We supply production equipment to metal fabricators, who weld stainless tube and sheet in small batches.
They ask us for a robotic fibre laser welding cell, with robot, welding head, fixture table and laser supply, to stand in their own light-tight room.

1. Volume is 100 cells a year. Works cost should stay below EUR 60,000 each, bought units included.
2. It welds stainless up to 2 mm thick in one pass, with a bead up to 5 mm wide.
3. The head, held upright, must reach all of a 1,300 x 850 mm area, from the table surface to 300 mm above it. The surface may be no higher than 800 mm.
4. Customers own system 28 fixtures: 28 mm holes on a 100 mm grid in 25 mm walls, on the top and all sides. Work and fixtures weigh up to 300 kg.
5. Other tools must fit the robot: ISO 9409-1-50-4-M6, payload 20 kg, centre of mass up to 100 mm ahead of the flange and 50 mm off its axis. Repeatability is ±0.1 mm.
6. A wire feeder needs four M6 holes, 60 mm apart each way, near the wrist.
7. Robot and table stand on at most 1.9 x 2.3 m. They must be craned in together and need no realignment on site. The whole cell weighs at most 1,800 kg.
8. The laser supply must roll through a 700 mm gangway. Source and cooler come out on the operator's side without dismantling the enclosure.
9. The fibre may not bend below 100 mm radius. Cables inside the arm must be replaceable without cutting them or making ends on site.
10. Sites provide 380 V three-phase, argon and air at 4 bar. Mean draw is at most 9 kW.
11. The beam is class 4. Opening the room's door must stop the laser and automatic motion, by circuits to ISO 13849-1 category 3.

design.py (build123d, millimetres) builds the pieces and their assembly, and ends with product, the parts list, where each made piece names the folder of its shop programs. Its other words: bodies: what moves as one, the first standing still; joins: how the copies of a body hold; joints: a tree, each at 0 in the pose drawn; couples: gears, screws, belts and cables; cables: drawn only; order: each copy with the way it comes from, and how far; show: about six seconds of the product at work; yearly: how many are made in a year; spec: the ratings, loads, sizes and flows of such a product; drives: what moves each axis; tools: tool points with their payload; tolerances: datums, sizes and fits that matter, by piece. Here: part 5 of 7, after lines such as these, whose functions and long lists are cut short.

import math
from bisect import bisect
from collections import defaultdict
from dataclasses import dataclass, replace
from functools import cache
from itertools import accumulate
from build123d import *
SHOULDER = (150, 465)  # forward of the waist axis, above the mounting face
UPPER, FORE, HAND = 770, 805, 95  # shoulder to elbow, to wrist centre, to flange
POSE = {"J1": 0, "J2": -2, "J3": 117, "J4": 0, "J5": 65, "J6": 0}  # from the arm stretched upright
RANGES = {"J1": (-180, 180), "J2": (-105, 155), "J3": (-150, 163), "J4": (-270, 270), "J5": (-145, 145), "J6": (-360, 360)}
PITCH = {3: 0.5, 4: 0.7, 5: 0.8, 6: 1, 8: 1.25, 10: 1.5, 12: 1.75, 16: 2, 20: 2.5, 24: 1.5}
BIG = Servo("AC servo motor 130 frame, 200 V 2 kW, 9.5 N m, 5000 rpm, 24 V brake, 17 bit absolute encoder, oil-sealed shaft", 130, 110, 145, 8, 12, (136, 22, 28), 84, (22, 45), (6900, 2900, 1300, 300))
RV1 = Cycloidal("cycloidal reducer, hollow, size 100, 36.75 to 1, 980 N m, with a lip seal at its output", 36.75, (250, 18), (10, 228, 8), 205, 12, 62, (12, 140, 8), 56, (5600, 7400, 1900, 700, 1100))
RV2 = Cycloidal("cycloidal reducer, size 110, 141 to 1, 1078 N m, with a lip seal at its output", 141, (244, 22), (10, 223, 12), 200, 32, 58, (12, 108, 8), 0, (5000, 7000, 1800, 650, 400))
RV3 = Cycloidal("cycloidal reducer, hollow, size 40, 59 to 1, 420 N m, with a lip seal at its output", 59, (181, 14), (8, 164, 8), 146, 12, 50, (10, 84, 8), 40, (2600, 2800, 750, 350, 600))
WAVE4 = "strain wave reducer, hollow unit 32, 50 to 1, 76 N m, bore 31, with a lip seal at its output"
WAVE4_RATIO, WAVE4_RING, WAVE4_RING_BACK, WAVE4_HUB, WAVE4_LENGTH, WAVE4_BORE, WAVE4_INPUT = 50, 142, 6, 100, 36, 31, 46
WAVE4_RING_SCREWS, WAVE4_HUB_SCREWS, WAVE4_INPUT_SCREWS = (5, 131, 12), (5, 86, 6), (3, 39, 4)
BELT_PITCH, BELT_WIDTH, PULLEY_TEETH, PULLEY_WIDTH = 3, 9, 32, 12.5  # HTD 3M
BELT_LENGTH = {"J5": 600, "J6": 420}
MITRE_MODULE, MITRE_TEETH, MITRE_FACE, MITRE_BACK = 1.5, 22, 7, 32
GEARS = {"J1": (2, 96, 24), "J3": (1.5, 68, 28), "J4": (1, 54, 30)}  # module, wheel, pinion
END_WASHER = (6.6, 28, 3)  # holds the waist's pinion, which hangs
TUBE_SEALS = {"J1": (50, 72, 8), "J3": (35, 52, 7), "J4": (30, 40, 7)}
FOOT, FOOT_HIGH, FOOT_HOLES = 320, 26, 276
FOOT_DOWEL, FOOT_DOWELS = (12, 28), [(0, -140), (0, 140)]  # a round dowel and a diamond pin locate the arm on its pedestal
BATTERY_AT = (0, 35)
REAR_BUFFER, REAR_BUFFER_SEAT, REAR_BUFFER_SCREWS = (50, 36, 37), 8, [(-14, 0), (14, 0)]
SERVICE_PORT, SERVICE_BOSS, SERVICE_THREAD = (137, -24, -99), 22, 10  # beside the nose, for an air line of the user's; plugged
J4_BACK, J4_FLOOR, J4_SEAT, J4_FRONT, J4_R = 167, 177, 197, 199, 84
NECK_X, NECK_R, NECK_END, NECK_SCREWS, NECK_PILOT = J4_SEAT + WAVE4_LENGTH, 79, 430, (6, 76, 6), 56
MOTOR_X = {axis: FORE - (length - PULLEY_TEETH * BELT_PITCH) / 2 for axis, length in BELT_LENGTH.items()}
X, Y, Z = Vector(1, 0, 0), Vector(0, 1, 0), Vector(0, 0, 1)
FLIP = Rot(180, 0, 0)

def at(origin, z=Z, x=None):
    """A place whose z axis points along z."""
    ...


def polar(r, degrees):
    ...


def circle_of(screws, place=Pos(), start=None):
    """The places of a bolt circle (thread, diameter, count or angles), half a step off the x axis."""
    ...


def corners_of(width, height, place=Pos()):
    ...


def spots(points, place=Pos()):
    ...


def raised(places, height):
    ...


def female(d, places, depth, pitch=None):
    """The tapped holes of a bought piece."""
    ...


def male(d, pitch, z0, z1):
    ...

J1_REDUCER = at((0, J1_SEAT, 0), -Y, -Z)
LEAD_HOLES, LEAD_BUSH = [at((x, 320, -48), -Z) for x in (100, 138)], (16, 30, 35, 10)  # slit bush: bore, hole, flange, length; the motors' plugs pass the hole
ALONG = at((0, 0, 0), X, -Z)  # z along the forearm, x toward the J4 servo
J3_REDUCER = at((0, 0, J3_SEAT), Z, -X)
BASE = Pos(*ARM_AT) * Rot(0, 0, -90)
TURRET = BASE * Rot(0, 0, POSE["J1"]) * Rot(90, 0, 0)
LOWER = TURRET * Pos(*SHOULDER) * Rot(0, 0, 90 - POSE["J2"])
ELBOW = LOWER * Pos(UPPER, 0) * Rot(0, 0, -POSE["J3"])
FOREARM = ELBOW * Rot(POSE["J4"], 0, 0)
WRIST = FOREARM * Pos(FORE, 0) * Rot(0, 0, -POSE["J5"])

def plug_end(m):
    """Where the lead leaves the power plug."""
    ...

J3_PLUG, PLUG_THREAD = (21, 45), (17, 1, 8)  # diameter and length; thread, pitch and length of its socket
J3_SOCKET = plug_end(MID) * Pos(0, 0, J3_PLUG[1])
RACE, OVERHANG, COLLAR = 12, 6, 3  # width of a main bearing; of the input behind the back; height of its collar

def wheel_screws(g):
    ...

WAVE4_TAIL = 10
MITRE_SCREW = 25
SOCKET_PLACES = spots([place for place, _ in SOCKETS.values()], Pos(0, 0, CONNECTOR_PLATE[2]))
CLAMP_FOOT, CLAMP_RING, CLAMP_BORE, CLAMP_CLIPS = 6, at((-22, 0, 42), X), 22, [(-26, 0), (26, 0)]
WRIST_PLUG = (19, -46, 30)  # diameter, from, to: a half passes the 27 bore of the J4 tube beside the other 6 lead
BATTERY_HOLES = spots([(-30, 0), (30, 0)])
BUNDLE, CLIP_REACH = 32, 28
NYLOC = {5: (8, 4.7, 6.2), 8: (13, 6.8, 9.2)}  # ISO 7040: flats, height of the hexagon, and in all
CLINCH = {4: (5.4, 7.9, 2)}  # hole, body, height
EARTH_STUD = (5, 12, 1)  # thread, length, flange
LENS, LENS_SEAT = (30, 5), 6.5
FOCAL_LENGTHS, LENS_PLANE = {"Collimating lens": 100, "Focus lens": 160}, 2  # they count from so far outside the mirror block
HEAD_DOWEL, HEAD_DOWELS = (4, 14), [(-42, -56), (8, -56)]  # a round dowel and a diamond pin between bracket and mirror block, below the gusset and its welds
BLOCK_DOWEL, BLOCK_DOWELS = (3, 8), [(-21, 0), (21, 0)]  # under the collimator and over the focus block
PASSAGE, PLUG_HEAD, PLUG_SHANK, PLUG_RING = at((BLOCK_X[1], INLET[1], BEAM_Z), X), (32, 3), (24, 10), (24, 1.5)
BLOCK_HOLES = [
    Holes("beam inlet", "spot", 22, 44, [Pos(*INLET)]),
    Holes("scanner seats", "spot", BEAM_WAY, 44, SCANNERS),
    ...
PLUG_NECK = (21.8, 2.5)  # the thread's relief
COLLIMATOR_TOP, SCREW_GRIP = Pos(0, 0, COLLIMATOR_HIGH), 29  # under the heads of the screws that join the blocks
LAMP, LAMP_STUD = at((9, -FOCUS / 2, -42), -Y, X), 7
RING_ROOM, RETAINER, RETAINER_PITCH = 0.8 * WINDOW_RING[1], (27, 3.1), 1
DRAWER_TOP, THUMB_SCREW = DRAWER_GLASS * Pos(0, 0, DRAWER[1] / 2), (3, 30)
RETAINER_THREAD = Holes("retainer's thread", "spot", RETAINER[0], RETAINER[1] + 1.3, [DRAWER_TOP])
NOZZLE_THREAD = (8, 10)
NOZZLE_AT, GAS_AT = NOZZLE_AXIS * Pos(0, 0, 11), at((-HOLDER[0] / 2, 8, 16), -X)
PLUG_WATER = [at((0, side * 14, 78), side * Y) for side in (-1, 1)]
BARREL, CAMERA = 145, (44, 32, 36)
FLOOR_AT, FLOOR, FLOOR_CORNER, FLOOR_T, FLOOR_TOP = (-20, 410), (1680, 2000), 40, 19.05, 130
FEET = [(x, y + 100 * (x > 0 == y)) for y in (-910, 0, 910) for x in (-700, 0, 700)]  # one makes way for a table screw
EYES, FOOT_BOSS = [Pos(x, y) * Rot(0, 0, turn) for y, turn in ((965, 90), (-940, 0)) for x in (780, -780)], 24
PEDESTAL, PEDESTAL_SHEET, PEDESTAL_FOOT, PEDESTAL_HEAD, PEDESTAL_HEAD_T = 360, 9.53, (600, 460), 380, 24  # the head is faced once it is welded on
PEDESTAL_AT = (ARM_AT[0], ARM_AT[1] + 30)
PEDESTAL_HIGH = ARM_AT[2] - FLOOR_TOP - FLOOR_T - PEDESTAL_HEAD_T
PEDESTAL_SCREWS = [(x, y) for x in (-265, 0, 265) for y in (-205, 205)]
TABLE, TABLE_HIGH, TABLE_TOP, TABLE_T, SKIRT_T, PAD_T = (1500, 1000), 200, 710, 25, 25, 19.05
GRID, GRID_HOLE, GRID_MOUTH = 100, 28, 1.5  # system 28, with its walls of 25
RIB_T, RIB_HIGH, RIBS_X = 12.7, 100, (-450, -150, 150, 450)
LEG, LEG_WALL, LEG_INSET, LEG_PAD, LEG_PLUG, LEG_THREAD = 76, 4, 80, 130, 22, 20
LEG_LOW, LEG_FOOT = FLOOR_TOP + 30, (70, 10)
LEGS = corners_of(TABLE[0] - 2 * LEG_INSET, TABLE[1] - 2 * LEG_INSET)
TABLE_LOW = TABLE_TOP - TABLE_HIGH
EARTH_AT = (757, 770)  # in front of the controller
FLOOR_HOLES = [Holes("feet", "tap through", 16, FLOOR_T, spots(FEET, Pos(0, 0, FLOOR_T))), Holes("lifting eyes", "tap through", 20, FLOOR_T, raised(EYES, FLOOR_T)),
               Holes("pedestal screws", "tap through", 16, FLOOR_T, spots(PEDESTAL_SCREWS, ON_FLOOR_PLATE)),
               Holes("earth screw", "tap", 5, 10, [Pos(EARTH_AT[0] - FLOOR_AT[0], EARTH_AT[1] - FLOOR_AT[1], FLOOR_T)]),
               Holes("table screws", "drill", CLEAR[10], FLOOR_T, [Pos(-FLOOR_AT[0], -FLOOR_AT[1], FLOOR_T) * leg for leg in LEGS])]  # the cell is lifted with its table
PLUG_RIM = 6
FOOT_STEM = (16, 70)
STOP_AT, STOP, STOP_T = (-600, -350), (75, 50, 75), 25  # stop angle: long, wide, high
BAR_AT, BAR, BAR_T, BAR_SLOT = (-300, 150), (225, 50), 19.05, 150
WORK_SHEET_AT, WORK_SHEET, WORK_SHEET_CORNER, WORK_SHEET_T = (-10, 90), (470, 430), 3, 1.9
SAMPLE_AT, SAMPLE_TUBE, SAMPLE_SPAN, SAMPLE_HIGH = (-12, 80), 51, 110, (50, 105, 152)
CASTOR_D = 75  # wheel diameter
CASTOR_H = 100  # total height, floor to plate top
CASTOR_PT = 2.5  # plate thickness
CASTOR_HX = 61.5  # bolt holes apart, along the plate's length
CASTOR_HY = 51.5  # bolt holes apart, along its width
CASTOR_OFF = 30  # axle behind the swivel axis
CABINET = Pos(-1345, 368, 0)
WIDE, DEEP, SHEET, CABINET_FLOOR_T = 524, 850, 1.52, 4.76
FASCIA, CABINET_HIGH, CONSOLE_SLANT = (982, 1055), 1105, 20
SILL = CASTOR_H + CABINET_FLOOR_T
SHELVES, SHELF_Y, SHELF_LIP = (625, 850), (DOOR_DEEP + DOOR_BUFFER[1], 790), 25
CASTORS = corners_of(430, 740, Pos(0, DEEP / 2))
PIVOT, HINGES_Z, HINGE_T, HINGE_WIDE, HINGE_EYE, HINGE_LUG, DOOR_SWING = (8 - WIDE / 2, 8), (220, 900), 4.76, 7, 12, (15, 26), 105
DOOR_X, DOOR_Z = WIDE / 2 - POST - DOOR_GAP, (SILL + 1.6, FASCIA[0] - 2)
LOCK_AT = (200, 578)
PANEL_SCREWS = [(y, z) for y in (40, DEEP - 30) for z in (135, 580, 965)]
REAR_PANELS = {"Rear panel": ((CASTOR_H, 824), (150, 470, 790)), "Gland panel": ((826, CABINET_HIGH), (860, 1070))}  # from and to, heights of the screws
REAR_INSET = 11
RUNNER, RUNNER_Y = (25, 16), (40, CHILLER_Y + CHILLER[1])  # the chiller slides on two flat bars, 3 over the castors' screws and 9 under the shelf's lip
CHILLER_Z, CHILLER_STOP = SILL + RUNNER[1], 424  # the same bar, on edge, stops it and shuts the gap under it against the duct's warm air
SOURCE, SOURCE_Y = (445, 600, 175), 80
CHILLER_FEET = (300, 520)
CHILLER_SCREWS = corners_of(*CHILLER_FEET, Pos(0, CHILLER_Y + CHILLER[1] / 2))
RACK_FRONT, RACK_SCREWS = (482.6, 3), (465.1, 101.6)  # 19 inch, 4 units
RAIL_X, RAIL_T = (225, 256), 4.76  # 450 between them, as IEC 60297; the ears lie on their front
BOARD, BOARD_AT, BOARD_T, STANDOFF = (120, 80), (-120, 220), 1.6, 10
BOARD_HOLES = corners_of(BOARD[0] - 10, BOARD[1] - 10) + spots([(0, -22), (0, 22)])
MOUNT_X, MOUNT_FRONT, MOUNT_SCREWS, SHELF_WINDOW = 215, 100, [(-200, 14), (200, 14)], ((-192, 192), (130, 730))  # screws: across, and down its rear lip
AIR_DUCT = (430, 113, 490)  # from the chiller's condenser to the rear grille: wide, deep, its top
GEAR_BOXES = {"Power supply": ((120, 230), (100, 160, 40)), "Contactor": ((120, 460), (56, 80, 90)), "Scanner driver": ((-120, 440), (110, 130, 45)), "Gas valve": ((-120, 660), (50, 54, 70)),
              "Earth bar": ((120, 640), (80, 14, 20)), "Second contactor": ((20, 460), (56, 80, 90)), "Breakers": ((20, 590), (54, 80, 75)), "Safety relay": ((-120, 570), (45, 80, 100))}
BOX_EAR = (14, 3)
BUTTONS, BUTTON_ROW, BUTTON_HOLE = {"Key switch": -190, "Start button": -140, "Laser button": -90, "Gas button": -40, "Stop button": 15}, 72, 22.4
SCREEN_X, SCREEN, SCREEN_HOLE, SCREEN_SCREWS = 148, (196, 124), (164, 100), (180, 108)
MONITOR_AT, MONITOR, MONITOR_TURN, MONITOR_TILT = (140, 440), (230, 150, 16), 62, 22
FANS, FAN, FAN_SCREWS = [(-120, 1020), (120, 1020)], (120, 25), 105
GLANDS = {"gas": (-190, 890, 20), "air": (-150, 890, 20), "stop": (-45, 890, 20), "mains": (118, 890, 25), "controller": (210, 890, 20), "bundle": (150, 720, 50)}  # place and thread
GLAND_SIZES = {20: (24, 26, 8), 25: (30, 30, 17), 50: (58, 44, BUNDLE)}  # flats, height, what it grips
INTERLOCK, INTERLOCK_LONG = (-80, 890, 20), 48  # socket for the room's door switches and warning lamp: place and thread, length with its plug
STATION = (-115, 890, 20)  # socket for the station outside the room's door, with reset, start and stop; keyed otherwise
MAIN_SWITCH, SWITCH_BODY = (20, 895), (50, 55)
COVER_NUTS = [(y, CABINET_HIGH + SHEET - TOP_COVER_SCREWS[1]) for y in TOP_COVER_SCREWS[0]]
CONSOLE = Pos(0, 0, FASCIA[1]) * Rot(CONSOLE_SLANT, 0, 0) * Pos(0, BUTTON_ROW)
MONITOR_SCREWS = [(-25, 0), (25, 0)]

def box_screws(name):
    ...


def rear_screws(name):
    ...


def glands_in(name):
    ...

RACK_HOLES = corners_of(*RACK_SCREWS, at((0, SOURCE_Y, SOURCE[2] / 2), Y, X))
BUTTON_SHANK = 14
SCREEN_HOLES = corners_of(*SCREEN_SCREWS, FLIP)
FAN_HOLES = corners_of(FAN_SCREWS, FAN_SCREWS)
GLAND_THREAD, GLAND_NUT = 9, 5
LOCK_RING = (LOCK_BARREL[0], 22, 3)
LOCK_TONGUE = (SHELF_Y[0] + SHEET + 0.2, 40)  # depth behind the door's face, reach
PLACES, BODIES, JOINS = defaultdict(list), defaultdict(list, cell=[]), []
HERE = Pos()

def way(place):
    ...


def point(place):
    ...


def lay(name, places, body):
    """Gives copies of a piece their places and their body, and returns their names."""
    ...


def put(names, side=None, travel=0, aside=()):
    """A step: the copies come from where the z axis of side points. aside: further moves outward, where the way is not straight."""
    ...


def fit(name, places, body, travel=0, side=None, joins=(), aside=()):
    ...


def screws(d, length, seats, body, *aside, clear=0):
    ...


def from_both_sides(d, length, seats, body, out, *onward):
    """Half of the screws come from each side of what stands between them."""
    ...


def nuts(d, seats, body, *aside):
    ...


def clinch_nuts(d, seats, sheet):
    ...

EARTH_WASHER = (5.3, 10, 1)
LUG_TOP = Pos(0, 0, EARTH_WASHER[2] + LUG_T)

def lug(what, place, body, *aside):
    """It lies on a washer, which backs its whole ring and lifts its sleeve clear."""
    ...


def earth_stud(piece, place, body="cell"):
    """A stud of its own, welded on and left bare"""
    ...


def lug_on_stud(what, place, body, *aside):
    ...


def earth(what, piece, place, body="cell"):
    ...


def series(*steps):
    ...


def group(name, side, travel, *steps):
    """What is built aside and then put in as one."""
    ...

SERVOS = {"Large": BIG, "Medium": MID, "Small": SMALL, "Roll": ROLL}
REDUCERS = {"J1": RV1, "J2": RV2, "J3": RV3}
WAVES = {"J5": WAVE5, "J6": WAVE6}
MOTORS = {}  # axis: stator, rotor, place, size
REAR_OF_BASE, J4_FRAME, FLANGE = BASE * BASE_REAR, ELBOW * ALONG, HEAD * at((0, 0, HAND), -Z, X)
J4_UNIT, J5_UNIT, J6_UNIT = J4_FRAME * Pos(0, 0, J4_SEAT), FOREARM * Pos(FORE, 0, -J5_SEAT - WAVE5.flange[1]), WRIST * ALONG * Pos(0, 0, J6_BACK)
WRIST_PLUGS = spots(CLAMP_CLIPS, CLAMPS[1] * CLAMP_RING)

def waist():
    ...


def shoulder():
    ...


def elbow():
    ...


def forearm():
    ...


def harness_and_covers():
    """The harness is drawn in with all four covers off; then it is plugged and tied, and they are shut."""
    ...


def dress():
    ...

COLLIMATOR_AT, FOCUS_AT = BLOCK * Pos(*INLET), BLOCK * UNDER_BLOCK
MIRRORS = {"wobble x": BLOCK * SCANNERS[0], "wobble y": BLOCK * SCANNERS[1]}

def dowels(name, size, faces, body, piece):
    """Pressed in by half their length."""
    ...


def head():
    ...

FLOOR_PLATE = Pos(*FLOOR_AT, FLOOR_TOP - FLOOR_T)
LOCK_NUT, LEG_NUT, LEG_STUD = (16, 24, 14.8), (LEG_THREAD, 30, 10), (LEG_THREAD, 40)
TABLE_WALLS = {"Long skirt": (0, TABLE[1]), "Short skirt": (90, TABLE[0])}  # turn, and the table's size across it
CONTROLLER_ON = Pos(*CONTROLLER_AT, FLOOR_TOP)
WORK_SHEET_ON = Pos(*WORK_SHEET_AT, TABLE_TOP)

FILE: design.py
def platform():
    foot, earth_seat = Pos(*PEDESTAL_AT, FLOOR_TOP), at((*EARTH_AT, FLOOR_TOP), Z, Y)
    walls = [foot * Rot(0, 0, turn) * at((0, PEDESTAL_SHEET - PEDESTAL / 2, FLOOR_T), -Y, X) for turn in range(0, 360, 90)]
    JOINS.extend([f"Pedestal wall-{k + 1}", f"Pedestal wall-{(k + 1) % 4 + 1}", "weld"] for k in range(4))
    return series(
        fit("Front floor plate", FLOOR_PLATE, "cell"), fit("Rear floor plate", FLOOR_PLATE, "cell", 40, joins=[("Front floor plate", "weld")]),
        *[group(f"foot {k + 1}", FLIP, 40, fit("Levelling foot", place, "cell"),
                *[fit("Nut M16", place * Pos(0, 0, z), "cell", 120) for z in (FOOT_BOSS, FLOOR_TOP - FLOOR_T - LOCK_NUT[2])]) for k, place in enumerate(spots(FEET, Pos(*FLOOR_AT)))],
        fit("Eye bolt", [Pos(*FLOOR_AT, FLOOR_TOP) * eye for eye in EYES], "cell", 50), fit("Thin nut M20", [FLOOR_PLATE * eye * FLIP for eye in EYES], "cell", 30),
        lug("floor plate", earth_seat, "cell"), screws(5, 10, [earth_seat * LUG_TOP], "cell"),
        group("pedestal", HERE, 100,
              fit("Pedestal foot", foot, "cell"), *[fit("Pedestal wall", wall, "cell", 200, joins=[("Pedestal foot", "weld")]) for wall in walls],
              fit("Pedestal head", foot * Pos(0, 0, FLOOR_T + PEDESTAL_HIGH), "cell", 40, joins=[(f"Pedestal wall-{k + 1}", "weld") for k in range(4)])),
        screws(16, 35, spots(PEDESTAL_SCREWS, foot * Pos(0, 0, FLOOR_T)), "cell"),
        *[dowels(name, FOOT_DOWEL, [place * Rot(0, 0, 90)], "cell", "Pedestal head") for name, place in zip(("Foot dowel", "Foot diamond pin"), spots(FOOT_DOWELS, BASE))])

def leg(place):
    low, high = place * Pos(0, 0, LEG_LOW), place * Pos(0, 0, TABLE_LOW)
    name = f"leg {len(PLACES['Leg tube']) + 1}"
    return series(
        fit("Leg stud", high * Pos(0, 0, PAD_T), "cell", 60, FLIP),
        group(name, FLIP, 60,
              fit("Leg tube", low * Pos(0, 0, PLUG_RIM), "cell"), *[fit("Leg plug", end, "cell", 40, end * FLIP, [("Leg tube", "weld")]) for end in (low, high * FLIP)],
              group(f"foot of {name}", FLIP, 60, fit("Leg foot", place * Pos(0, 0, FLOOR_TOP), "cell"), fit("Thin nut M20", low * Pos(0, 0, -LEG_NUT[2]), "cell", 70))))


def table():
    skirts = {name: [Rot(0, 0, turn + back) * at((0, SKIRT_T - across / 2, TABLE_LOW), -Y, X) for back in (0, 180)] for name, (turn, across) in TABLE_WALLS.items()}
    long_, short = [[(f"{name}-{k}", "weld") for k in (1, 2)] for name in skirts]
    pads = [(place * Pos(0, 0, TABLE_LOW) * Rot(0, 0, 180 + 90 * k), [long_[k < 2], short[k in (1, 2)]]) for k, place in enumerate(LEGS)]
    top, angle, bar = ("Table top", "weld"), at((*STOP_AT, TABLE_TOP), -Y, X), Pos(*BAR_AT, TABLE_TOP)
    return series(
        group("table", HERE, 100,
              fit("Table top", Pos(0, 0, TABLE_TOP - TABLE_T), "cell"),
              fit("Long skirt", skirts["Long skirt"], "cell", 60, FLIP, [top]), fit("Short skirt", skirts["Short skirt"], "cell", 200, FLIP, [top, *long_]),
              fit("Table rib", [at((x - RIB_T / 2, 0, TABLE_TOP - TABLE_T), X, Y) for x in RIBS_X], "cell", 200, FLIP, [top, *long_]),
              *[fit("Leg pad", pad, "cell", 40, FLIP, welds) for pad, welds in pads], *[leg(place) for place in LEGS],
              fit("Stop angle", angle, "cell", 30, HERE), fit("Stop bar", bar, "cell", 30),
              fit("Clamping bolt", [Pos(*STOP_AT, TABLE_TOP + STOP_T), *spots([(0, 0, BAR_T), (-GRID, 0, BAR_T)], bar)], "cell", 120),
              fit("Flange nut", [Pos(bolt.position.X, bolt.position.Y, TABLE_TOP - TABLE_T) * FLIP for bolt in PLACES["Clamping bolt"]], "cell", 120, aside=(Y * 100, Z * -200))),
        screws(10, 35, [place * Pos(0, 0, FLOOR_TOP - FLOOR_T) * FLIP for place in LEGS], "cell", Vector(1600, 400)),
        fit("Work sheet", WORK_SHEET_ON, "cell", 30, joins=[("Table top", "rests")]),
        fit("Sample", Pos(*SAMPLE_AT, TABLE_TOP + WORK_SHEET_T), "cell", 30, joins=[("Work sheet", "rests")]))


# ---------------------------------------------------------------- the cabinet
CABINET_BACK, DOOR, CONSOLE_AT = CABINET * at((0, DEEP + SHEET, 0), -Y, X), CABINET * at((0, 0, 0), Y, -X), CABINET * CONSOLE
SOURCE_SHELF, GEAR_SHELF = [CABINET * Pos(0, 0, z) for z in SHELVES]
MOUNT, FRAME_EARTH = GEAR_SHELF * Pos(0, 0, SHEET), GEAR_SHELF * at((236, 540, 0), Z, Y)
MOUNT_SEATS = [MOUNT * at((x, SHELF_Y[1] + SHEET, -down), Y) for x, down in MOUNT_SCREWS]
BOARD_ON = MOUNT * Pos(*BOARD_AT, STANDOFF - SHEET)
MONITOR_ON, LOCK, FRONT = CABINET * Pos(*MONITOR_AT, CABINET_HIGH + SHEET), CABINET * at((LOCK_AT[0], 0, LOCK_AT[1]), -Y, X), at((0, 0, 0), -Y)
PIVOTS = [CABINET * Pos(*PIVOT, z) * turn for z, turn in zip(HINGES_Z, (HERE, FLIP))]  # on the lugs' faces, z toward the arms, which lie between them
NYLON_WASHER = WIDE_WASHER = (6.4, 12, 1.6)
BEHIND = at((0, 0, 0), Y)
CASTORS_ON = {k + 1: CABINET * place * Pos(0, 0, CASTOR_H) * Rot(0, 0, 180) for k, place in enumerate(CASTORS)}
CASTOR_PARTS = {"plate": ("zinc steel", "zinc steel", 153), "fork": ("zinc steel", "zinc steel", 232), "wheel": ("rubber", "#ece6c8 plastic", 87), "pedal": ("zinc steel", "zinc steel", 39)}  # material, finish, grams
TO_THE_REAR = Y * (DEEP + 100)  # inside the cabinet, small parts are handed in from there


def from_below(d, length, places, sheet, *aside):
    return screws(d, length, [place * Pos(0, 0, -sheet) * FLIP for place in places], "cell", *aside, clear=35)


def hinge_plates(gap):
    """The places of a flat piece at each pivot, whose near face is so far from the lug's."""
    return [Pos((pivot * Pos(0, 0, gap + HINGE_T / 2)).position) * Pos(0, 0, -HINGE_T / 2) for pivot in PIVOTS]


def side_frame(name, hand, *joins):
    """hand: 1 on the left, -1 on the right."""
    place = CABINET * at((-hand * WIDE / 2, 0, 0), hand * X, hand * Y)
    beside_ = [place * Pos(hand * y, z, SHEET) for y, z in PANEL_SCREWS + COVER_NUTS]
    behind = [CABINET * at((hand * (REAR_INSET - WIDE / 2), DEEP - SHEET, z), -Y) for _, heights in REAR_PANELS.values() for z in heights]
    return group(name.lower(), place * FLIP, 60, fit(name, place, "cell", joins=[(piece, "weld") for piece in joins]),
                 fit("Hinge lug", hinge_plates(-HINGE_T), "cell", 30, place, [(name, "weld")]) if hand > 0 else [], clinch_nuts(4, beside_, name), clinch_nuts(4, behind, name))


def castor(k, place):
    holes, inward = corners_of(CASTOR_HX, CASTOR_HY, place), X * math.copysign(60, (CABINET.position - place.position).X)
    return series(put([copy for part, body in zip(CASTOR_PARTS, ("cell", f"castor {k}", f"wheel {k}", f"pedal {k}")) for copy in lay(f"Castor {part}", place, body)], FLIP, 30),
                  from_both_sides(8, 20, [hole * Pos(0, 0, -CASTOR_PT) * FLIP for hole in holes], "cell", Y * 30, Z * -CASTOR_H), nuts(8, raised(holes, CABINET_FLOOR_T), "cell", Z * RUNNER[0], inward, TO_THE_REAR))


def cabinet_frame():
    left, right, rail_y = ("Left frame", "weld"), ("Right frame", "weld"), SOURCE_Y + RAIL_T
    rails = [at((0, rail_y, 0), -Y, X), at((0, rail_y - RAIL_T, 0), Y, -X)]
    return series(
        fit("Cabinet floor", CABINET * Pos(0, 0, CASTOR_H), "cell"),
        fit("Chiller runner", [CABINET * Pos(side * CHILLER_FEET[0] / 2, 0, SILL) for side in (-1, 1)], "cell", 40, joins=[("Cabinet floor", "weld")]),  # stitch welded
        fit("Chiller stop", CABINET * Pos(0, RUNNER_Y[1] + RUNNER[1] / 2, SILL), "cell", 40, joins=[("Cabinet floor", "weld")]),
        fit("Source shelf", SOURCE_SHELF * FLIP, "cell", 60, HERE),
        fit("Rack rail", [SOURCE_SHELF * rail for rail in rails], "cell", 60, HERE, [("Source shelf", "weld")]),
        group("gear shelf", HERE, 60, fit("Gear shelf", GEAR_SHELF * FLIP, "cell", joins=[(f"Rack rail-{k}", "weld") for k in (1, 2)]),
              clinch_nuts(4, [seat * Pos(0, 0, -2 * SHEET) * FLIP for seat in MOUNT_SEATS], "Gear shelf"),
              earth_stud("Gear shelf", FRAME_EARTH)),
        *[side_frame(name, hand, "Cabinet floor", "Source shelf", "Gear shelf") for name, hand in (("Left frame", 1), ("Right frame", -1))],
        fit("Hood", CABINET * Pos(0, DEEP, CABINET_HIGH) * FLIP, "cell", 160, HERE, [left, right]),
        lug_on_stud("frame", FRAME_EARTH, "cell", TO_THE_REAR), *[castor(k, place) for k, place in CASTORS_ON.items()])


def source_and_chiller():
    """Both slide in from the front, by their handles."""
    return series(fit("Laser source", SOURCE_SHELF, "cell", DEEP, FRONT), screws(6, 12, [SOURCE_SHELF * hole * Pos(0, 0, -RACK_FRONT[1]) * FLIP for hole in RACK_HOLES], "cell", Y * -100),
                  fit("Chiller", CABINET * Pos(0, 0, CHILLER_Z), "cell", DEEP, FRONT), from_below(6, 30, [CABINET * Pos(0, 0, SILL) * p for p in CHILLER_SCREWS], CABINET_FLOOR_T))


def electrics():
    return series(
        fit("Mounting plate", MOUNT * FLIP, "cell"),
        fit("Standoff", [MOUNT * Pos(*BOARD_AT, -SHEET) * p for p in BOARD_HOLES], "cell", 20, FLIP, [("Mounting plate", "press")]),
        clinch_nuts(4, [MOUNT * Pos(0, 0, -SHEET) * p * FLIP for name in GEAR_BOXES for p in box_screws(name)], "Mounting plate"),
        fit("Control board", BOARD_ON, "cell", 40), screws(3, 6, [BOARD_ON * Pos(0, 0, BOARD_T) * p for p in BOARD_HOLES], "cell", clear=30),
        *[fit(name, MOUNT * Pos(*place), "cell", 120) for name, (place, _) in GEAR_BOXES.items()],
        screws(4, 8, [MOUNT * p * Pos(0, 0, BOX_EAR[1]) for name in GEAR_BOXES for p in box_screws(name)], "cell", clear=110))


def cabinet_gear():
    buttons = {name: CONSOLE_AT * Pos(x, 0) for name, x in BUTTONS.items()}
    screen = CONSOLE_AT * Pos(SCREEN_X, 0)
    JOINS.append(["Screen glass-1", "Touch screen-1", "glue"])
    return series(
        *[fit(name, place, "cell", 30) for name, place in buttons.items()],
        fit("Make contact block", [place * Pos(0, 0, -SHEET) for name, place in buttons.items() if name != "Stop button"], "cell", 30, CONSOLE_AT * FLIP),
        fit("Contact block", buttons["Stop button"] * Pos(0, 0, -SHEET), "cell", 30, CONSOLE_AT * FLIP),
        put([*lay("Touch screen", screen, "cell"), *lay("Screen glass", screen, "cell")], screen, 50), from_below(4, 6, corners_of(*SCREEN_SCREWS, screen), SHEET, TO_THE_REAR),
        [{"group": "electrics", "steps": electrics()}], put(["@electrics"], HERE, 8, [TO_THE_REAR]), fit("Panel screw", MOUNT_SEATS, "cell", 100))


def back_panel(name, stud, *gear):
    """stud: the earth stud's place, and the way its wire leaves."""
    (x, z), wire = stud
    place = CABINET * at((x, DEEP, z), -Y, wire)
    outside = lambda x, z: CABINET_BACK * Pos(x, z) * FLIP
    return series(
        group(name.lower(), CABINET_BACK * FLIP, 160,
              fit(name, CABINET_BACK, "cell"), earth_stud(name, place), *gear, lug_on_stud(name.lower(), place, "cell"),
              *[series(fit(f"Gland M{d}", outside(x, z), "cell", 20), fit(f"Gland nut M{d}", outside(x, z) * Pos(0, 0, -SHEET) * FLIP, "cell", 20)) for x, z, d in glands_in(name)]),
        fit("Panel screw", [outside(*p) for p in rear_screws(name)], "cell", 20))


SWITCH_AT, INTERLOCK_AT, STATION_AT = [CABINET_BACK * Pos(*place[:2]) * FLIP for place in (MAIN_SWITCH, INTERLOCK, STATION)]


def cabinet_skin():
    panels = {"left panel": (CABINET * at((-WIDE / 2 - SHEET, 0, 0), X, Y), FLIP, Pos(0, 0, SHEET)), "right panel": (CABINET * at((WIDE / 2, 0, 0), X, Y), Pos(0, 0, SHEET), FLIP)}  # place, outer and inner face
    fans = [CABINET_BACK * Pos(x, z) * FLIP for x, z in FANS]
    return series(
        *[series(group(name, panel * out, 40, fit("Side panel", panel, "cell"), earth(name, "Side panel", panel * Pos(720, 760) * inside)),
                 fit("Panel screw", [panel * Pos(*p) * out for p in PANEL_SCREWS], "cell", 20)) for name, (panel, out, inside) in panels.items()],
        back_panel("Gland panel", ((-222, 935), -Z),
                   fit("Fan", raised(fans, -SHEET), "cell", 30, CABINET_BACK), screws(4, 10, [fan * p for fan in fans for p in FAN_HOLES], "cell"),
                   fit("Main switch", SWITCH_AT, "cell", 30), fit("Main switch body", SWITCH_AT * Pos(0, 0, -SHEET), "cell", 30, CABINET_BACK),
                   fit("Interlock socket", INTERLOCK_AT, "cell", 20), fit("Station socket", STATION_AT, "cell", 20),
                   fit("Gland nut M20", [socket * Pos(0, 0, -SHEET) * FLIP for socket in (INTERLOCK_AT, STATION_AT)], "cell", 20)),
        back_panel("Rear panel", ((56, 776), Z), fit("Air duct", CABINET * Pos(0, DEEP, AIR_DUCT[2]) * FLIP, "cell", 40, CABINET_BACK, [("Rear panel-1", "weld")])))


def top_cover():
    return series(
        group("top cover", HERE, 60,
              fit("Top cover", CABINET * Pos(0, 0, CABINET_HIGH + SHEET) * FLIP, "cell"), earth("top cover", "Top cover", CABINET * at((190, 460, CABINET_HIGH), -Z, Y)),
              fit("Monitor", MONITOR_ON, "cell", 30), from_below(4, 6, spots(MONITOR_SCREWS, MONITOR_ON), SHEET)),
        *[fit("Panel screw", [CABINET * at((side * (WIDE / 2 + SHEET), y, z), side * X) for y, z in COVER_NUTS], "cell", 20) for side in (-1, 1)])


def cabinet_door():
    tongue, through_the_side = LOCK * Pos(0, 0, -LOCK_TONGUE[0] - 2.5), (Z * -330, Y * 35, X * 150)
    door = series(fit("Door", DOOR, "door"), fit("Hinge arm", hinge_plates(NYLON_WASHER[2]), "door", 40, BEHIND, [("Door", "weld")]), earth("door", "Door", CABINET * at((-205, SHEET, 950), Y, X), "door"),
                  put([*lay("Lock body", LOCK, "door"), *lay("Lock plug", LOCK, "lock")], LOCK, 60), fit("Lock nut", LOCK * Pos(0, 0, -SHEET) * FLIP, "door", 30))
    return series(
        *[fit("Door buffer", shelf * at((DOOR_X - 1, SHELF_Y[0], -14), Y), "cell", 30, FRONT, [(name, "glue")]) for shelf, name in ((SOURCE_SHELF, "Source shelf"), (GEAR_SHELF, "Gear shelf"))],
        [{"group": "door", "steps": door}, {"put": ["@door"], "turn": {"at": point(PIVOTS[1]), "axis": way(PIVOTS[1]), "angle": 90}, "path": [[30, 0, 0], [0, -80, 0]]}],  # hooked in open
        fit("Nylon washer", PIVOTS, "cell", 22, BEHIND, aside=(X * 14, Y * 20)),
        *[screws(6, 12, [pivot * Pos(0, 0, -HINGE_T) * FLIP], "cell") for pivot in PIVOTS],  # their tips are the door's pivots
        fit("Lock tongue", tongue, "lock", 13, BEHIND, aside=through_the_side), fit("Washer M5", tongue * FLIP, "lock", 13, aside=through_the_side),
        screws(5, 8, [tongue * FLIP * Pos(0, 0, EARTH_WASHER[2])], "lock", *through_the_side))


ORDER = series(
    platform(),
    group("arm", HERE, 100, waist(), shoulder(), elbow(), forearm(), harness_and_covers(), dress(), head()),
    from_both_sides(16, 45, corners_of(FOOT_HOLES, FOOT_HOLES, BASE * Pos(0, 0, FOOT_HIGH - 2)), "cell", X * 900),
    put([*lay("Controller", CONTROLLER_ON, "cell"), *lay("Controller panel", CONTROLLER_ON, "cell")], HERE, 100),
    table(),
    group("cabinet", FRONT, 200, cabinet_frame(), source_and_chiller(), cabinet_door(), cabinet_gear(), cabinet_skin(), top_cover()))
JOINS.append(["Controller-1", "Rear floor plate-1", "rests"])


# ================================================================ the product
WHITE, BLACK = "#f1f0e4 paint", "#161616 paint"
# The aluminium castings are hardened to T6 before they are machined; that step is not listed
STEEL, PLATE, LIGHT, CAST, GEAR_STEEL = "steel C45", "mild steel S235", "aluminium 6061-T6", "aluminium A356", "case-hardening steel 16MnCr5"
MADE = [
    ("cast iron", WHITE, ["Base", "Turret"]),
    (CAST, WHITE, ["Lower arm", "Elbow housing", "Neck", "Fork"]),
    (LIGHT, WHITE, ["J4 housing", "Wrist body", "Seal ring"]),
    (LIGHT, "aluminium", ["J4 seal plate"]),
    ("PA12", WHITE, ["Cable duct", "Duct lid", "Arm cap", "Side cover"]),
    ("ABS", WHITE, ["Elbow cover"]),
    (GEAR_STEEL, "steel", ["J1 centre gear", "J3 centre gear", "J4 gear", "J1 pinion", "J3 pinion", "J4 pinion"]),
    (STEEL, "steel", ["J1 cable tube", "J3 cable tube", "J4 cable tube", "Trunnion", "Cross shaft", "Centring boss"]),
    (STEEL, "blackened steel", ["Tool flange", "Stop angle"]),
    (PLATE, "blackened steel", ["Motor plate", "Stop bar", "Leg foot"]),
    (PLATE, WHITE, ["Connector plate", "Hand hole cover", "Cable mast"]),
    (PLATE, BLACK, ["Bracket arm", "Bracket upright", "Bracket gusset", "Front floor plate", "Rear floor plate", "Pedestal foot", "Pedestal wall", "Pedestal head", "Leg tube", "Leg plug", "Cabinet floor", "Rack rail",
                    "Chiller runner", "Chiller stop", "Hinge arm", "Hinge lug"]),
    ("structural steel S355", "steel", ["Table top", "Long skirt", "Short skirt", "Table rib", "Leg pad"]),
    (LIGHT, "aluminium", ["Mirror block", "Collimator block", "Focus block", "Air knife", "Nozzle holder"]),
    (LIGHT, "#2438a8 paint", ["Window drawer"]),
    (LIGHT, "black anodised aluminium", ["Passage plug"]),
    ("rubber EPDM", "black rubber", ["Drawer gasket"]),
    ("copper", "copper", ["Gas nozzle"]),
    ("stainless steel 304", "stainless steel", ["Work sheet"]),
    ("steel DC01", BLACK, ["Left frame", "Right frame", "Hood", "Source shelf", "Gear shelf", "Door", "Rear panel", "Gland panel", "Air duct", "Top cover"]),
    ("galvanised steel DX51D", "zinc steel", ["Mounting plate"]),
    ("steel DC01", "#f4f4f4 paint", ["Side panel"]),
    ("FR4", "green", ["Control board"])]
PIECES = {name: {"folder": name.lower().replace(" ", "_"), "material": material, "finish": finish} for material, finish, names in MADE for name in names}
PIECES["Gas nozzle"]["threads"] = male(NOZZLE_THREAD[0], PITCH[8], -2, -NOZZLE_THREAD[1])
PIECES["Nozzle holder"]["threads"] = female(NOZZLE_THREAD[0], [NOZZLE_AT], NOZZLE_THREAD[1] + 2)
PIECES["Passage plug"]["threads"] = male(PLUG_SHANK[0], PITCH[PLUG_SHANK[0]], -PLUG_NECK[1], -PLUG_SHANK[1])
PIECES["Mirror block"]["threads"] = [thread for holes in BLOCK_HOLES if "tap" in holes.kind for thread in female(holes.d, holes.places, holes.depth)]
PIECES["Window drawer"]["threads"] = female(RETAINER[0], [DRAWER_TOP], RETAINER_THREAD.depth, RETAINER_PITCH)
PIECES["Leg foot"]["threads"] = male(LEG_THREAD, PITCH[LEG_THREAD], LEG_FOOT[1] + 5, FOOT_STEM[1]) + female(10, [FLIP], 20)
PIECES["Leg pad"]["threads"] = female(LEG_THREAD, [FLIP], PAD_T)
PIECES["Leg plug"]["threads"] = female(LEG_THREAD, [FLIP], LEG_PLUG)


def bought(name, sold_as, material, finish, grams=None, threads=None, **more):
    PIECES[name] = {"bought": sold_as, "material": material, "finish": finish} | ({"grams": grams} if grams else {}) | ({"threads": threads} if threads else {}) | more


for size, m in SERVOS.items():
    for part, finish, grams in zip(("stator", "rotor", "brake", "encoder"), (BLACK, "steel", BLACK, "black plastic"), m.grams):
        bought(f"{size} servo {part}", m.name, "steel", finish, grams, female(6, [Pos(0, 0, m.shaft[1])], 16) if (m, part) == (BIG, "rotor") else None)
for axis, g in REDUCERS.items():
    tapped = {"carrier": female(g.carrier_screws[0], circle_of(g.carrier_screws, Pos(0, 0, g.face)), 20),
              "input": female(5, circle_of(wheel_screws(g), Pos(0, 0, -g.back - OVERHANG) * FLIP), 10) if g.bore else female(4, [at((0, 18, -g.back - 7), Y)], 7)}
    for part, grams in zip(("case", "carrier", "disc", "bearing", "input"), g.grams):
        bought(f"{axis} reducer {part}", g.name, "steel", "steel", grams, tapped.get(part))
    bought(f"{axis} reducer seal", g.name, "rubber NBR", "black rubber", g.carrier // 4)
for axis, u in WAVES.items():
    tapped = {"reducer flexspline": female(u.output_screws[0], circle_of(u.output_screws, Pos(0, 0, u.length)), 9)}
    for part, grams in zip(("reducer spline", "reducer flexspline", "wave generator", "reducer bearing"), u.grams):
        bought(f"{axis} {part}", u.name, "steel", "blackened steel", grams, tapped.get(part))
    for part, material, finish, grams in (("bearing inner ring", "steel", "steel", 3), ("bearing outer ring", "steel", "steel", 4), ("seal", "rubber NBR", "black rubber", 1.5)):
        bought(f"{axis} input {part}", u.name, material, finish, grams)
    bought(f"{axis} belt", f"timing belt HTD {BELT_LENGTH[axis]}-3M-{BELT_WIDTH}", "rubber", "black rubber", BELT_LENGTH[axis] // 40, flexible=True)
for axis, size in TUBE_SEALS.items():
    bought(f"{axis} tube seal", "shaft seal DIN3760 A {}x{}x{}".format(*size), "rubber NBR", "black rubber", size[1] // 3)
bought("J4 reducer hub", WAVE4, "steel", "steel", 850)
bought("J4 reducer flexspline", WAVE4, "steel", "steel", 1450, female(5, circle_of(WAVE4_RING_SCREWS, Pos(0, 0, WAVE4_LENGTH)), 12))
bought("J4 reducer bearing", WAVE4, "steel", "steel", 350)
bought("J4 reducer seal", WAVE4, "rubber NBR", "black rubber", WAVE4_HUB // 4)
bought("J4 wave generator", WAVE4, "steel", "steel", 450, female(3, circle_of(WAVE4_INPUT_SCREWS, Pos(0, 0, -WAVE4_TAIL) * FLIP), 8))
for side, grams in (("inner", 7), ("outer", 15)):
    bought(f"Cheek bearing {side} ring", "ball bearing 61812-2RS C3, 60x78x10", "steel", "steel", 52)
    bought(f"Shaft bearing {side} ring", "ball bearing 6001-2RS C3, 12x28x8", "steel", "steel", grams)
bought("Pulley", f"timing pulley HTD 3M, {PULLEY_TEETH} teeth, bore 12 keyed", "aluminium", "aluminium", 22, female(4, [at((0, 14, PULLEY_WIDTH / 2), Y)], 8))
bought("Mitre gear", f"mitre gear module {MITRE_MODULE}, {MITRE_TEETH} teeth, hardened, bore 12 keyed", "steel", "steel", 60, female(4, [at((0, 12, MITRE_SCREW), Y)], 6))
bought("Key", "parallel key DIN6885 A 4x4x10", "steel", "steel", 1)
bought("Harness socket", "circular power connector, shell 35, key position N, with its plug and cable clamp, 40 poles of mixed sizes, 250 V, 23 A and 40 A peak on the large ones", "aluminium", "zinc steel", 190)
bought("Signal socket", "circular signal connector, shell 27, key position W, with its plug and cable clamp, 37 poles, 50 V 3 A", "aluminium", "zinc steel", 120)
bought("Harness clamp", f"open cushioned cable clamp {CLAMP_BORE} on a stand-off, with two plug clips", "aluminium", "black plastic", 22)
bought("Harness tie", "releasable cable tie 4.8x150", "PA6", "black plastic", 1, flexible=True)
bought("Wrist plug", "keyed in-line hybrid servo plug and socket, size M15, 19 across: three phases and earth 630 V 14 A, 8 signal poles 63 V 3.6 A", "PA6", "black plastic", 45)
bought("J3 power plug", "keyed straight servo power plug M17, 21 across: three phases and earth 630 V 20 A, two brake poles", "zinc", "zinc steel", 50, female(PLUG_THREAD[0], [HERE], PLUG_THREAD[2], PLUG_THREAD[1]))
PIECES["Medium servo stator"]["threads"] = [thread | {"male": True} for thread in female(PLUG_THREAD[0], [J3_SOCKET], PLUG_THREAD[2], PLUG_THREAD[1])]
bought("Foot diamond pin", "diamond locating pin {} x {}, head m6, shank p6, hardened and ground".format(*FOOT_DOWEL), "steel", "steel", 20)
bought("Head diamond pin", "diamond locating pin {} x {}, head m6, shank p6, hardened and ground".format(*HEAD_DOWEL), "steel", "steel", 1.1)
bought("End washer", "shaft end washer {1}x{0}x{2}".format(*END_WASHER), "steel", "blackened steel", 14)
bought("Rear buffer", "polyurethane buffer block {}x{}x{}, 55 Shore D".format(*REAR_BUFFER), "TPU", "#d8c27a plastic", 72)
bought("Encoder battery", "lithium battery pack 3.6 V 8 Ah in its holder, with protection", "ABS", "black plastic", 110, female(4, BATTERY_HOLES, 8))
bought("Grease nipple", "grease nipple DIN71412 A M6", "steel", "zinc steel", 2.5, male(6, PITCH[6], 0, -5.5))
bought("Grease plug", "screw plug M6 with its sealing ring", "steel", "zinc steel", 3, male(6, PITCH[6], 0, -6))
bought("Service plug", f"screw plug M{SERVICE_THREAD} with its sealing ring", "steel", "blackened steel", 10, male(SERVICE_THREAD, PITCH[SERVICE_THREAD], 0, -10))
bought("Lead bush", "slit rubber cable grommet 30, bore 16", "rubber", "black rubber", 10)
bought("Stop buffer", "polyurethane buffer pad 28x30x14", "TPU", "#d8c27a plastic", 13)
bought("Bundle clip", f"conduit clip {BUNDLE}, whose rib grips the corrugations", "PA6", "black plastic", 12)
bought("Scanner", "galvanometer servo motor 15 V 3 A with position sensor and thermistor, mirror for a 16 mm beam", "aluminium", "aluminium", 270)
bought("Scanner mirror", PIECES["Scanner"]["bought"], "glass", "chrome", 20)
bought("Fold mirror", "dichroic mirror 1070 nm on its mount", "aluminium", "aluminium", 30)
for name, focal_length in FOCAL_LENGTHS.items():
    bought(name, f"fused silica lens {LENS[0]} mm, focal length {focal_length}, coated for 1070 nm", "glass", "clear", 8)
bought("Window glass", "protective window 25x2, fused silica", "glass", "clear", 2)
bought("Window retainer", "retaining ring M27x1 with a nose, for 25 mm windows", "aluminium", "black paint", 2, male(RETAINER[0], RETAINER_PITCH, RING_ROOM, RING_ROOM + RETAINER[1]))
bought("Drawer seal", "spring-energised PTFE face seal 24.2x19.8x1.85", "PTFE", "white plastic", 0.4, flexible=True)
bought("Thumb screw", "knurled thumb screw DIN653 M3x30", "steel", "zinc steel", 4, male(3, PITCH[3], -10, -THUMB_SCREW[1]))
bought("Fibre socket", "QBH socket with its water-cooled fibre plug and interlock contacts", "aluminium", "aluminium", 320, female(5, PLUG_WATER, 5))
bought("Camera lens", "camera lens tube 100 mm with laser filter", "aluminium", "black anodised aluminium", 190, male(24, PITCH[24], 0, -8) + male(25.4, 0.8, BARREL, BARREL + 4))
bought("Camera", "C mount camera 24 V 2 W", "aluminium", "#b3121c paint", 90, female(25.4, [FLIP], 8, 0.8))
bought("Spot lamp", "LED spot lamp 24 V 3 W on a ball joint", "aluminium", "#1673d2 paint", 110, male(6, PITCH[6], 0, -LAMP_STUD))
bought("Lamp dimmer", "pendant dimmer knob of the spot lamp, 24 V", "ABS", "grey plastic", 10)
bought("Push-in fitting", "push-in fitting M5 with its gasket, for 6 mm tube", "brass", "chrome", 7, male(5, PITCH[5], 0, -4))
bought("Levelling foot", "levelling foot 100, M16x130, 20 kN", "steel", "chrome", 850, male(16, PITCH[16], FOOT_BOSS, FLOOR_TOP - 1))
bought("Eye bolt", "eye bolt DIN580 M20, 1200 kg, steel C15E, zinc-plated", "steel", "zinc steel", 419, male(20, PITCH[20], 0, -30))
bought("Clamping bolt", "fitted bolt 28, M20, for system 28 tables", "steel", "blackened steel", 400, male(20, PITCH[20], -42, -74))
bought("Flange nut", "flange nut DIN6923 M20", "steel", "blackened steel", 85, female(20, [FLIP], 20))
bought("Sample", "stainless Y pipe 51x1.5, the work", "stainless steel 304", "stainless steel", 480, prop=True)
bought("Controller", "robot controller, six servo amplifiers, 3 x 380 V 5.6 kVA with transformer and breaker, two-channel stop and guard inputs, port for its teach pendant with enabling switch", "steel", "#dcd9cc paint", 39000)
bought("Controller panel", PIECES["Controller"]["bought"], "steel", "#4a4a4a paint", 1000)
for part, made_of in CASTOR_PARTS.items():
    bought(f"Castor {part}", "swivel castor with brake, 75 x 25 PU, plate 77 x 67, 75 kg", *made_of)
bought("Laser source", "fibre laser source 1500 W, 1080 nm, 230 V 5 kW, 19 inch, 4 units", "steel", "#2a2a2a paint", 42000)
bought("Chiller", "two-circuit water chiller 230 V 2 kW with flow switch and thermostat, 13 litres", "steel", "#e6e6e6 paint", 58000, female(6, [p * FLIP for p in CHILLER_SCREWS], 10))
for name, sold_as, grams in (("Power supply", "enclosed power supply 230 V to 24 V 10 A 240 W, fused, with an earth terminal", 750),
                             ("Scanner driver", "two-axis galvanometer driver 24 V 4.5 A, fused, 15 V 3 A to each axis", 520), ("Gas valve", "double solenoid valve 24 V 5 W, 10 bar, with a pressure regulator 0.1 to 2 bar and its gauge at the argon inlet", 460)):
    bought(name, sold_as, "aluminium", "aluminium", grams)
for name in ("Contactor", "Second contactor"):
    bought(name, "safety contactor with a mirror contact, 400 V 32 A, coil 24 V 5 W", "PA6", "#8b8f94 plastic", 550)
bought("Breakers", "circuit breakers 230 V C25, C16 and C6 on their rail", "PA6", "#e4e4e0 plastic", 380)
bought("Safety relay", "safety relay 24 V 3 W for two functions, stop and guard, category 4, PL e, each on two channels with cross-fault detection, monitored reset, six safety contacts 6 A", "PA6", "#e8c21a plastic", 330)
bought("Interlock socket", "keyed panel socket M20x1.5 with its plug, 8 poles, 24 V 4 A", "PA6", "black plastic", 35, male(INTERLOCK[2], 1.5, 0, -GLAND_THREAD))
bought("Station socket", "keyed panel socket M20x1.5 with its plug, 12 poles, 24 V 3 A", "PA6", "black plastic", 35, male(STATION[2], 1.5, 0, -GLAND_THREAD))
bought("Earth bar", "earth terminal bar, 12 ways, 10 mm2", "brass", "brass", 150)
bought("Earth stud", "weld stud M5 x 12, ISO 13918 PT, steel 4.8, copper plated", "mild steel S235", "copper plated steel", 1.6, male(EARTH_STUD[0], PITCH[5], 2, EARTH_STUD[1]))
bought("Lug terminal", "crimp ring terminal M5, yellow, 4-6 mm2", "copper, tinned", "tin", 1.41)
bought("Lug sleeve", PIECES["Lug terminal"]["bought"], "pvc", "yellow plastic", 0.19)
bought("Main switch", "rotary main switch, three poles, 400 V 32 A, lockable, for a 22 mm hole", "PA6", "#c8201a plastic", 45, male(22, 1, -SHEET, -BUTTON_SHANK))
bought("Main switch body", PIECES["Main switch"]["bought"], "PA6", "black plastic", 140, female(22, [HERE], BUTTON_SHANK, 1))
for name, sold_as, finish in (("Key switch", "key switch head 22 mm", "chrome"), ("Start button", "push button head 22 mm, green", "#13925a plastic"), ("Laser button", "push button head 22 mm, green", "#13925a plastic"),
                              ("Gas button", "push button head 22 mm, green", "#13925a plastic"), ("Stop button", "emergency stop head 22 mm, latching", "#c8201a plastic")):
    bought(name, sold_as, "PA6", finish, 35, male(22, 1, -SHEET, -BUTTON_SHANK))
for name, poles in (("Contact block", "two separate break contacts (2 NC) with positive opening"), ("Make contact block", "one make contact (1 NO)")):
    bought(name, f"contact block with its collar, {poles}, 24 V 6 A", "PA6", "black plastic", 40, female(22, [HERE], BUTTON_SHANK, 1))
bought("Touch screen", "touch panel 7 inch, 24 V 6 W", "ABS", "black plastic", 480, female(4, SCREEN_HOLES, 6))
bought("Screen glass", PIECES["Touch screen"]["bought"], "glass", "#5d6066 plastic", 70)
bought("Monitor", "camera monitor 10 inch on its stand, 24 V 8 W", "ABS", "#2b2b2d plastic", 900, female(4, spots(MONITOR_SCREWS, FLIP), 6))
bought("Fan", "fan 120x25, 24 V 5 W", "PBT-GF30", "black plastic", 160, female(4, FAN_HOLES, 10))
for d, grams in zip(GLAND_SIZES, (13, 17, 80)):
    kind = "split " * (d == GLANDS["bundle"][2])  # its halves go round the fibre; drawn as one
    bought(f"Gland M{d}", f"{kind}cable gland M{d}x1.5 with strain relief", "PA6", "black plastic", grams, male(d, 1.5, 0, -GLAND_THREAD))
    bought(f"Gland nut M{d}", f"{kind}lock nut M{d}x1.5", "PA6", "black plastic", round(grams / 12, 1), female(d, [FLIP], GLAND_NUT, 1.5))
bought("Lock body", "cam lock 19 with grip", "zinc", "chrome", 60, male(19, 1, -SHEET, -16))

bought("Lock plug", PIECES["Lock body"]["bought"], "zinc", "chrome", 35, female(5, [Pos(0, 0, -LOCK_TONGUE[0] - 2.3) * FLIP], 10))
bought("Lock tongue", "cam lock tongue 40, square hole 8", "steel", "zinc steel", 14)
bought("Lock nut", "panel nut M19x1", "steel", "zinc steel", 3, female(19, [FLIP], LOCK_RING[2], 1))
STANDARD = {"Set screw": "ISO4026 M4x6", "Washer M4": "ISO7089 M4", "Washer M5": "ISO7089 M5", "Washer M6": "ISO7089 M6", "Insert M4": "INSERT M4x8", "Dowel": "ISO2338 6x18", "Lens ring": "ORING 26x2", "Nut M16": "ISO4032 M16", "Thin nut M20": "ISO4035 M20",
            "Leg stud": "ROD M20x40", "Standoff": "STANDOFF M3x10", "Door buffer": "FOOT 10x6", "Nylon washer": "NYLON M6", "Panel screw": "ISO7380 M4x6", "Washer M10": "ISO7089 M10", "Washer M12": "ISO7089 M12", "Window ring": "ORING 20x1.5", "Plug ring": "ORING 24x1.5",
            **{name: "ISO2338 {}x{}".format(*size) for name, size in (("Foot dowel", FOOT_DOWEL), ("Head dowel", HEAD_DOWEL), ("Block dowel", BLOCK_DOWEL))},
            **{f"Clinch nut M{d}": f"CLINCH M{d}" for d in CLINCH}, **{f"Nyloc nut M{d}": f"ISO7040 M{d}" for d in NYLOC}}
PIECES |= {name: {"bought": sold_as} for name, sold_as in (STANDARD | {name: name.replace("Screw", "ISO4762") for name in PLACES if name.startswith("Screw M")}).items()}


def hinge(name, on, moves, place, limits=None, **more):
    return {"name": name, "type": "hinge", "on": on, "moves": moves, "at": point(place), "axis": way(place)} | ({"range": list(limits)} if limits else {}) | more


AXES = {"J1": ("cell", "turret", BASE), "J2": ("turret", "lower arm", LOWER * FLIP), "J3": ("lower arm", "elbow", ELBOW * FLIP),
        "J4": ("elbow", "forearm", J4_FRAME), "J5": ("forearm", "wrist", WRIST * FLIP), "J6": ("wrist", "flange", WRIST * ALONG)}
ROTORS_ON = {"J1": "turret", "J2": "turret", "J3": "elbow", "J4": "elbow", "J5": "forearm", "J6": "forearm"}
INPUTS = {"J1": ("turret", TURRET * J1_REDUCER), "J3": ("elbow", ELBOW * J3_REDUCER), "J4": ("elbow", J4_UNIT), "J5": ("forearm", J5_UNIT * FLIP), "J6": ("wrist", J6_UNIT)}
PEDAL_RIVET = at((-CASTOR_OFF - 0.2 * CASTOR_D, 0, 0.99 * CASTOR_D - CASTOR_H + 6), -Y)
WOBBLE = 0.5  # degrees to each side: the spot sweeps 5.6 mm, for beads up to 5 wide
# The six ranges are the bare arm's. Head, bundle and table leave less of J2, J3, J5 and J6 free, which the controller's zones see to
JOINTS = [*(hinge(axis, *AXES[axis], [end - POSE[axis] for end in RANGES[axis]]) for axis in AXES),
          *(hinge(f"{axis} input", on, f"{axis} input", place) for axis, (on, place) in INPUTS.items()),
          *(hinge(f"{axis} rotor", on, f"{axis} rotor", MOTORS[axis][2]) for axis, on in ROTORS_ON.items()),
          hinge("cross shaft", "wrist", "cross shaft", WRIST),
          *(hinge(name, "flange", name, place, (-WOBBLE, WOBBLE)) for name, place in MIRRORS.items()),
          *(hinge(f"castor {k}", "cell", f"castor {k}", place) for k, place in CASTORS_ON.items()),
          *(hinge(f"wheel {k}", f"castor {k}", f"wheel {k}", place * at((-CASTOR_OFF, 0, CASTOR_D / 2 - CASTOR_H), Y)) for k, place in CASTORS_ON.items()),
          *(hinge(f"pedal {k}", f"castor {k}", f"pedal {k}", place * PEDAL_RIVET, (0, 15), holds_by=[f"Castor pedal-{k}", f"Castor fork-{k}"]) for k, place in CASTORS_ON.items()),
          hinge("lock", "door", "lock", LOCK),  # it stops after a quarter turn, inside the bought barrel
          hinge("door", "cell", "door", PIVOTS[0] * FLIP, (0, DOOR_SWING), after={"lock": 90}, holds_by="hand")]


def couple(follows, drive, between, **how):
    return {"follows": follows, "drive": drive, "between": between} | how


COUPLES = [
    couple("J1 input", "J1", ["J1 reducer input-1", "J1 reducer carrier-1"], ratio=RV1.ratio, unit=True),
    couple("J2 rotor", "J2", ["J2 reducer input-1", "J2 reducer carrier-1"], ratio=-RV2.ratio, unit=True),
    couple("J3 input", "J3", ["J3 reducer input-1", "J3 reducer carrier-1"], ratio=RV3.ratio, unit=True),
    couple("J4 input", "J4", ["J4 wave generator-1", "J4 reducer flexspline-1"], ratio=-WAVE4_RATIO, unit=True),
    *(couple(f"{axis} input", axis, [f"{axis} wave generator-1", f"{axis} reducer flexspline-1"], ratio=-u.ratio, unit=True) for axis, u in WAVES.items()),
    *(couple(f"{axis} rotor", f"{axis} input", [f"{axis} pinion-1", f"{axis} gear-1" if axis == "J4" else f"{axis} centre gear-1"], ratio=-wheel_ / pinion_) for axis, (_, wheel_, pinion_) in GEARS.items()),
    couple("cross shaft", "J6 input", ["Mitre gear-1", "Mitre gear-2"], ratio=-1),
    couple("J5 rotor", "J5 input", ["Pulley-3", "Pulley-2"], belt="J5 belt-1"),
    couple("J6 rotor", "cross shaft", ["Pulley-4", "Pulley-1"], belt="J6 belt-1")]
RATINGS = {"J1": (980, 2450, 190), "J2": (1070, 2690, 205), "J3": (365, 1050, 210), "J4": (45, 98, 400), "J5": (45, 107, 360), "J6": (25, 56, 610)}  # N m rated and peak, after the gears' losses (a fifth to a half) and within each reducer's rating; degrees a second
DRIVES = [*({"joint": axis, "by": list(MOTORS[axis][:2]), "rated": rated, "peak": peak, "speed": speed, "brake": True} | ({"with": "J5"} if axis == "J6" else {}) for axis, (rated, peak, speed) in RATINGS.items()),
          *({"joint": name, "by": [f"Scanner-{k + 1}", f"Scanner mirror-{k + 1}"], "rated": 0.02, "peak": 0.1, "speed": 3600} for k, name in enumerate(MIRRORS))]


# ---------------------------------------------------------------- cables and hoses
def route(body, frame, *stations):
    """Stations (point, direction) of a cable on one body."""
    return [(body, frame * at(*station)) for station in stations]


def cable(d, *stations, finish="black rubber"):
    return {"d": d, "finish": finish, "through": [[body, point(place), way(place)] for body, place in series(*stations)]}


def beside(stations, u, v):
    """The same route, shifted to a place in its bundle, without twist."""
    shifted, across, before = [], Plane(stations[0][1]).x_dir, Plane(stations[0][1]).z_dir
    for body, place in stations:
        z = Plane(place).z_dir
        across, before = across - (before + z) * (across.dot(z) / (1 + before.dot(z))), z
        shifted.append((body, at(place.position, z, across) * Pos(u, v)))
    return shifted


def out_of(place, body="cell"):
    return [(body, place)]


def into(place, body="cell"):
    return [(body, place * FLIP)]


def power_plug(axis):
    *_, place, m = MOTORS[axis]
    return into(place * plug_end(m) * FLIP, ROTORS_ON[axis])


def encoder_plug(axis):
    *_, place, m = MOTORS[axis]
    return into(place * at((m.cap / 2 + 8, 0, m.lengths[2] / 2 - sum(m.lengths)), X), ROTORS_ON[axis])


POWER_SOCKET, SIGNAL_SOCKET = [REAR_OF_BASE * place for place in SOCKET_PLACES]
SOCKET_BACK, PLUG_BACK = Pos(0, 0, -22) * FLIP, Pos(0, 0, 58)
UP_THE_DUCT = Vector(SHOULDER[0] - 60, SHOULDER[1] - 310).normalized()
TRUNK = series(route("turret", TURRET, ((-4, 278, 8), Y), ((28, 310, 8), X), ((60, 310, 40), Z), ((60, 310, 196), Z), ((76, 338, 228), UP_THE_DUCT), ((134, 437, 228), UP_THE_DUCT)),
               route("lower arm", LOWER, ((0, 0, 196), -Z), ((52, 0, 144), X), ((100, 0, 144), X), ((400, 0, 168), X), ((UPPER - 90, 0, 186), X), ((UPPER - 32, 0, 186), X), ((UPPER, 0, 154), -Z)),
               route("elbow", ELBOW, ((0, 0, 34), -Z)))
THROUGH_J4 = series(route("elbow", ELBOW, ((34, 0, 0), X), ((J4_BACK - 10, 0, 0), X)), route("forearm", FOREARM, ((NECK_END - 30, 0, 0), X), ((NECK_END + 25, 0, 0), X)))


def from_base(socket, k):
    return series(out_of(socket * SOCKET_BACK * Pos(*polar(8, 60 * k))), route("cell", BASE, ((-60, 0, 80 + 3 * k), X), ((*polar(8, 60 * k), 145), Z)))


def to_lead_hole(x, z, hole, drop):
    end = hole.position + Vector(0, drop, LEAD_BUSH[3])
    return route("turret", TURRET, ((x, 278, z), Y), ((x + 32, 310, z), X), ((end.X - 28, end.Y, -12), X), (end, -Z), ((end.X, end.Y, -75), -Z))


def to_the_wrist(k, aside, *onward):
    """The two halves of a wrist motor's lead, which part under the arm's cap."""
    axis, stations, plug_ = ("J5", "J6")[k], beside(TRUNK + THROUGH_J4, 4, aside), WRIST_PLUGS[k]
    return [cable(6, from_base(POWER_SOCKET, 4 + k), stations[:10], out_of(plug_ * Pos(0, 0, WRIST_PLUG[1]), "lower arm")),
            cable(6, out_of(plug_ * Pos(0, 0, WRIST_PLUG[2]), "lower arm"), stations[12:], *onward, encoder_plug(axis))]


HARNESS = [
    cable(9, from_base(POWER_SOCKET, 0), to_lead_hole(5, -8, LEAD_HOLES[0], -3), route("turret", TURRET, ((100, 322, -140), (-0.2, 0.2, -1)), ((66, 385, -199), (-0.3, 1, -0.1)), ((60, 464, -199), Y), ((30, 494, -199), -X)), power_plug("J1")),
    cable(5, from_base(SIGNAL_SOCKET, 0), to_lead_hole(4, -16, LEAD_HOLES[0], 4.5), route("turret", TURRET, ((96, 332, -135), (-0.2, 0.2, -1)), ((52, 400, -192), (-0.3, 1, 0)), ((42, 452, -192), Y), ((21, 474, -192), -X)), encoder_plug("J1")),
    cable(9, from_base(POWER_SOCKET, 1), to_lead_hole(-5, -8, LEAD_HOLES[1], -3), route("turret", TURRET, ((142, 318, -205), -Z), ((146, 352, -239), Y), ((150, 386, -205), Z)), power_plug("J2")),
    cable(5, from_base(SIGNAL_SOCKET, 1), to_lead_hole(-4, -16, LEAD_HOLES[1], 4.5), route("turret", TURRET, ((128, 330, -160), -Z), ((130, 372, -206), Y)), encoder_plug("J2")),
    cable(9, from_base(POWER_SOCKET, 2), beside(TRUNK, -4, 0), route("elbow", ELBOW, ((-12, 62, -90), -Z), ((-42, 63, -120), -X)), power_plug("J3")),
    cable(5, from_base(SIGNAL_SOCKET, 2), beside(TRUNK, -3, 7.5), route("elbow", ELBOW, ((2, 40, -70), (0, 0.3, -1)), ((-28, 62, -122), (-1, 0, -0.4)), ((-54, 61, -122), -X)), encoder_plug("J3")),
    cable(6, from_base(POWER_SOCKET, 3), beside(TRUNK, -3, -8), route("elbow", ELBOW, ((14, 34, -26), (0.4, 0.8, -0.5)), ((40, 52, -42), X)), encoder_plug("J4")),
    *to_the_wrist(0, 3.3),
    *to_the_wrist(1, -3.3, route("forearm", FOREARM, ((520, 37, -12), (1, 0.35, -0.25)), ((580, 47.5, -29), X), ((MOTOR_X["J6"] - 18.5, 47.5, -31.5), X))),
    cable(3, out_of(REAR_OF_BASE * Pos(*BATTERY_AT, -24) * FLIP), route("cell", BASE, ((-135, -22, 118), (0, -1, -1))), into(SIGNAL_SOCKET * SOCKET_BACK))]


def clipped(k, body, sense=1):
    return [(body, PLACES["Bundle clip"][k] * at((0, CLIP_REACH, BUNDLE / 2 + 6), sense * X))]


def gland(name, depth):
    """Its z axis points out of the cabinet."""
    return CABINET_BACK * Pos(*GLANDS[name][:2], depth) * FLIP


BUNDLE_START, BUNDLE_END = gland("bundle", 14), COLLIMATOR_AT * COLLIMATOR_TOP * Pos(0, 0, 100)
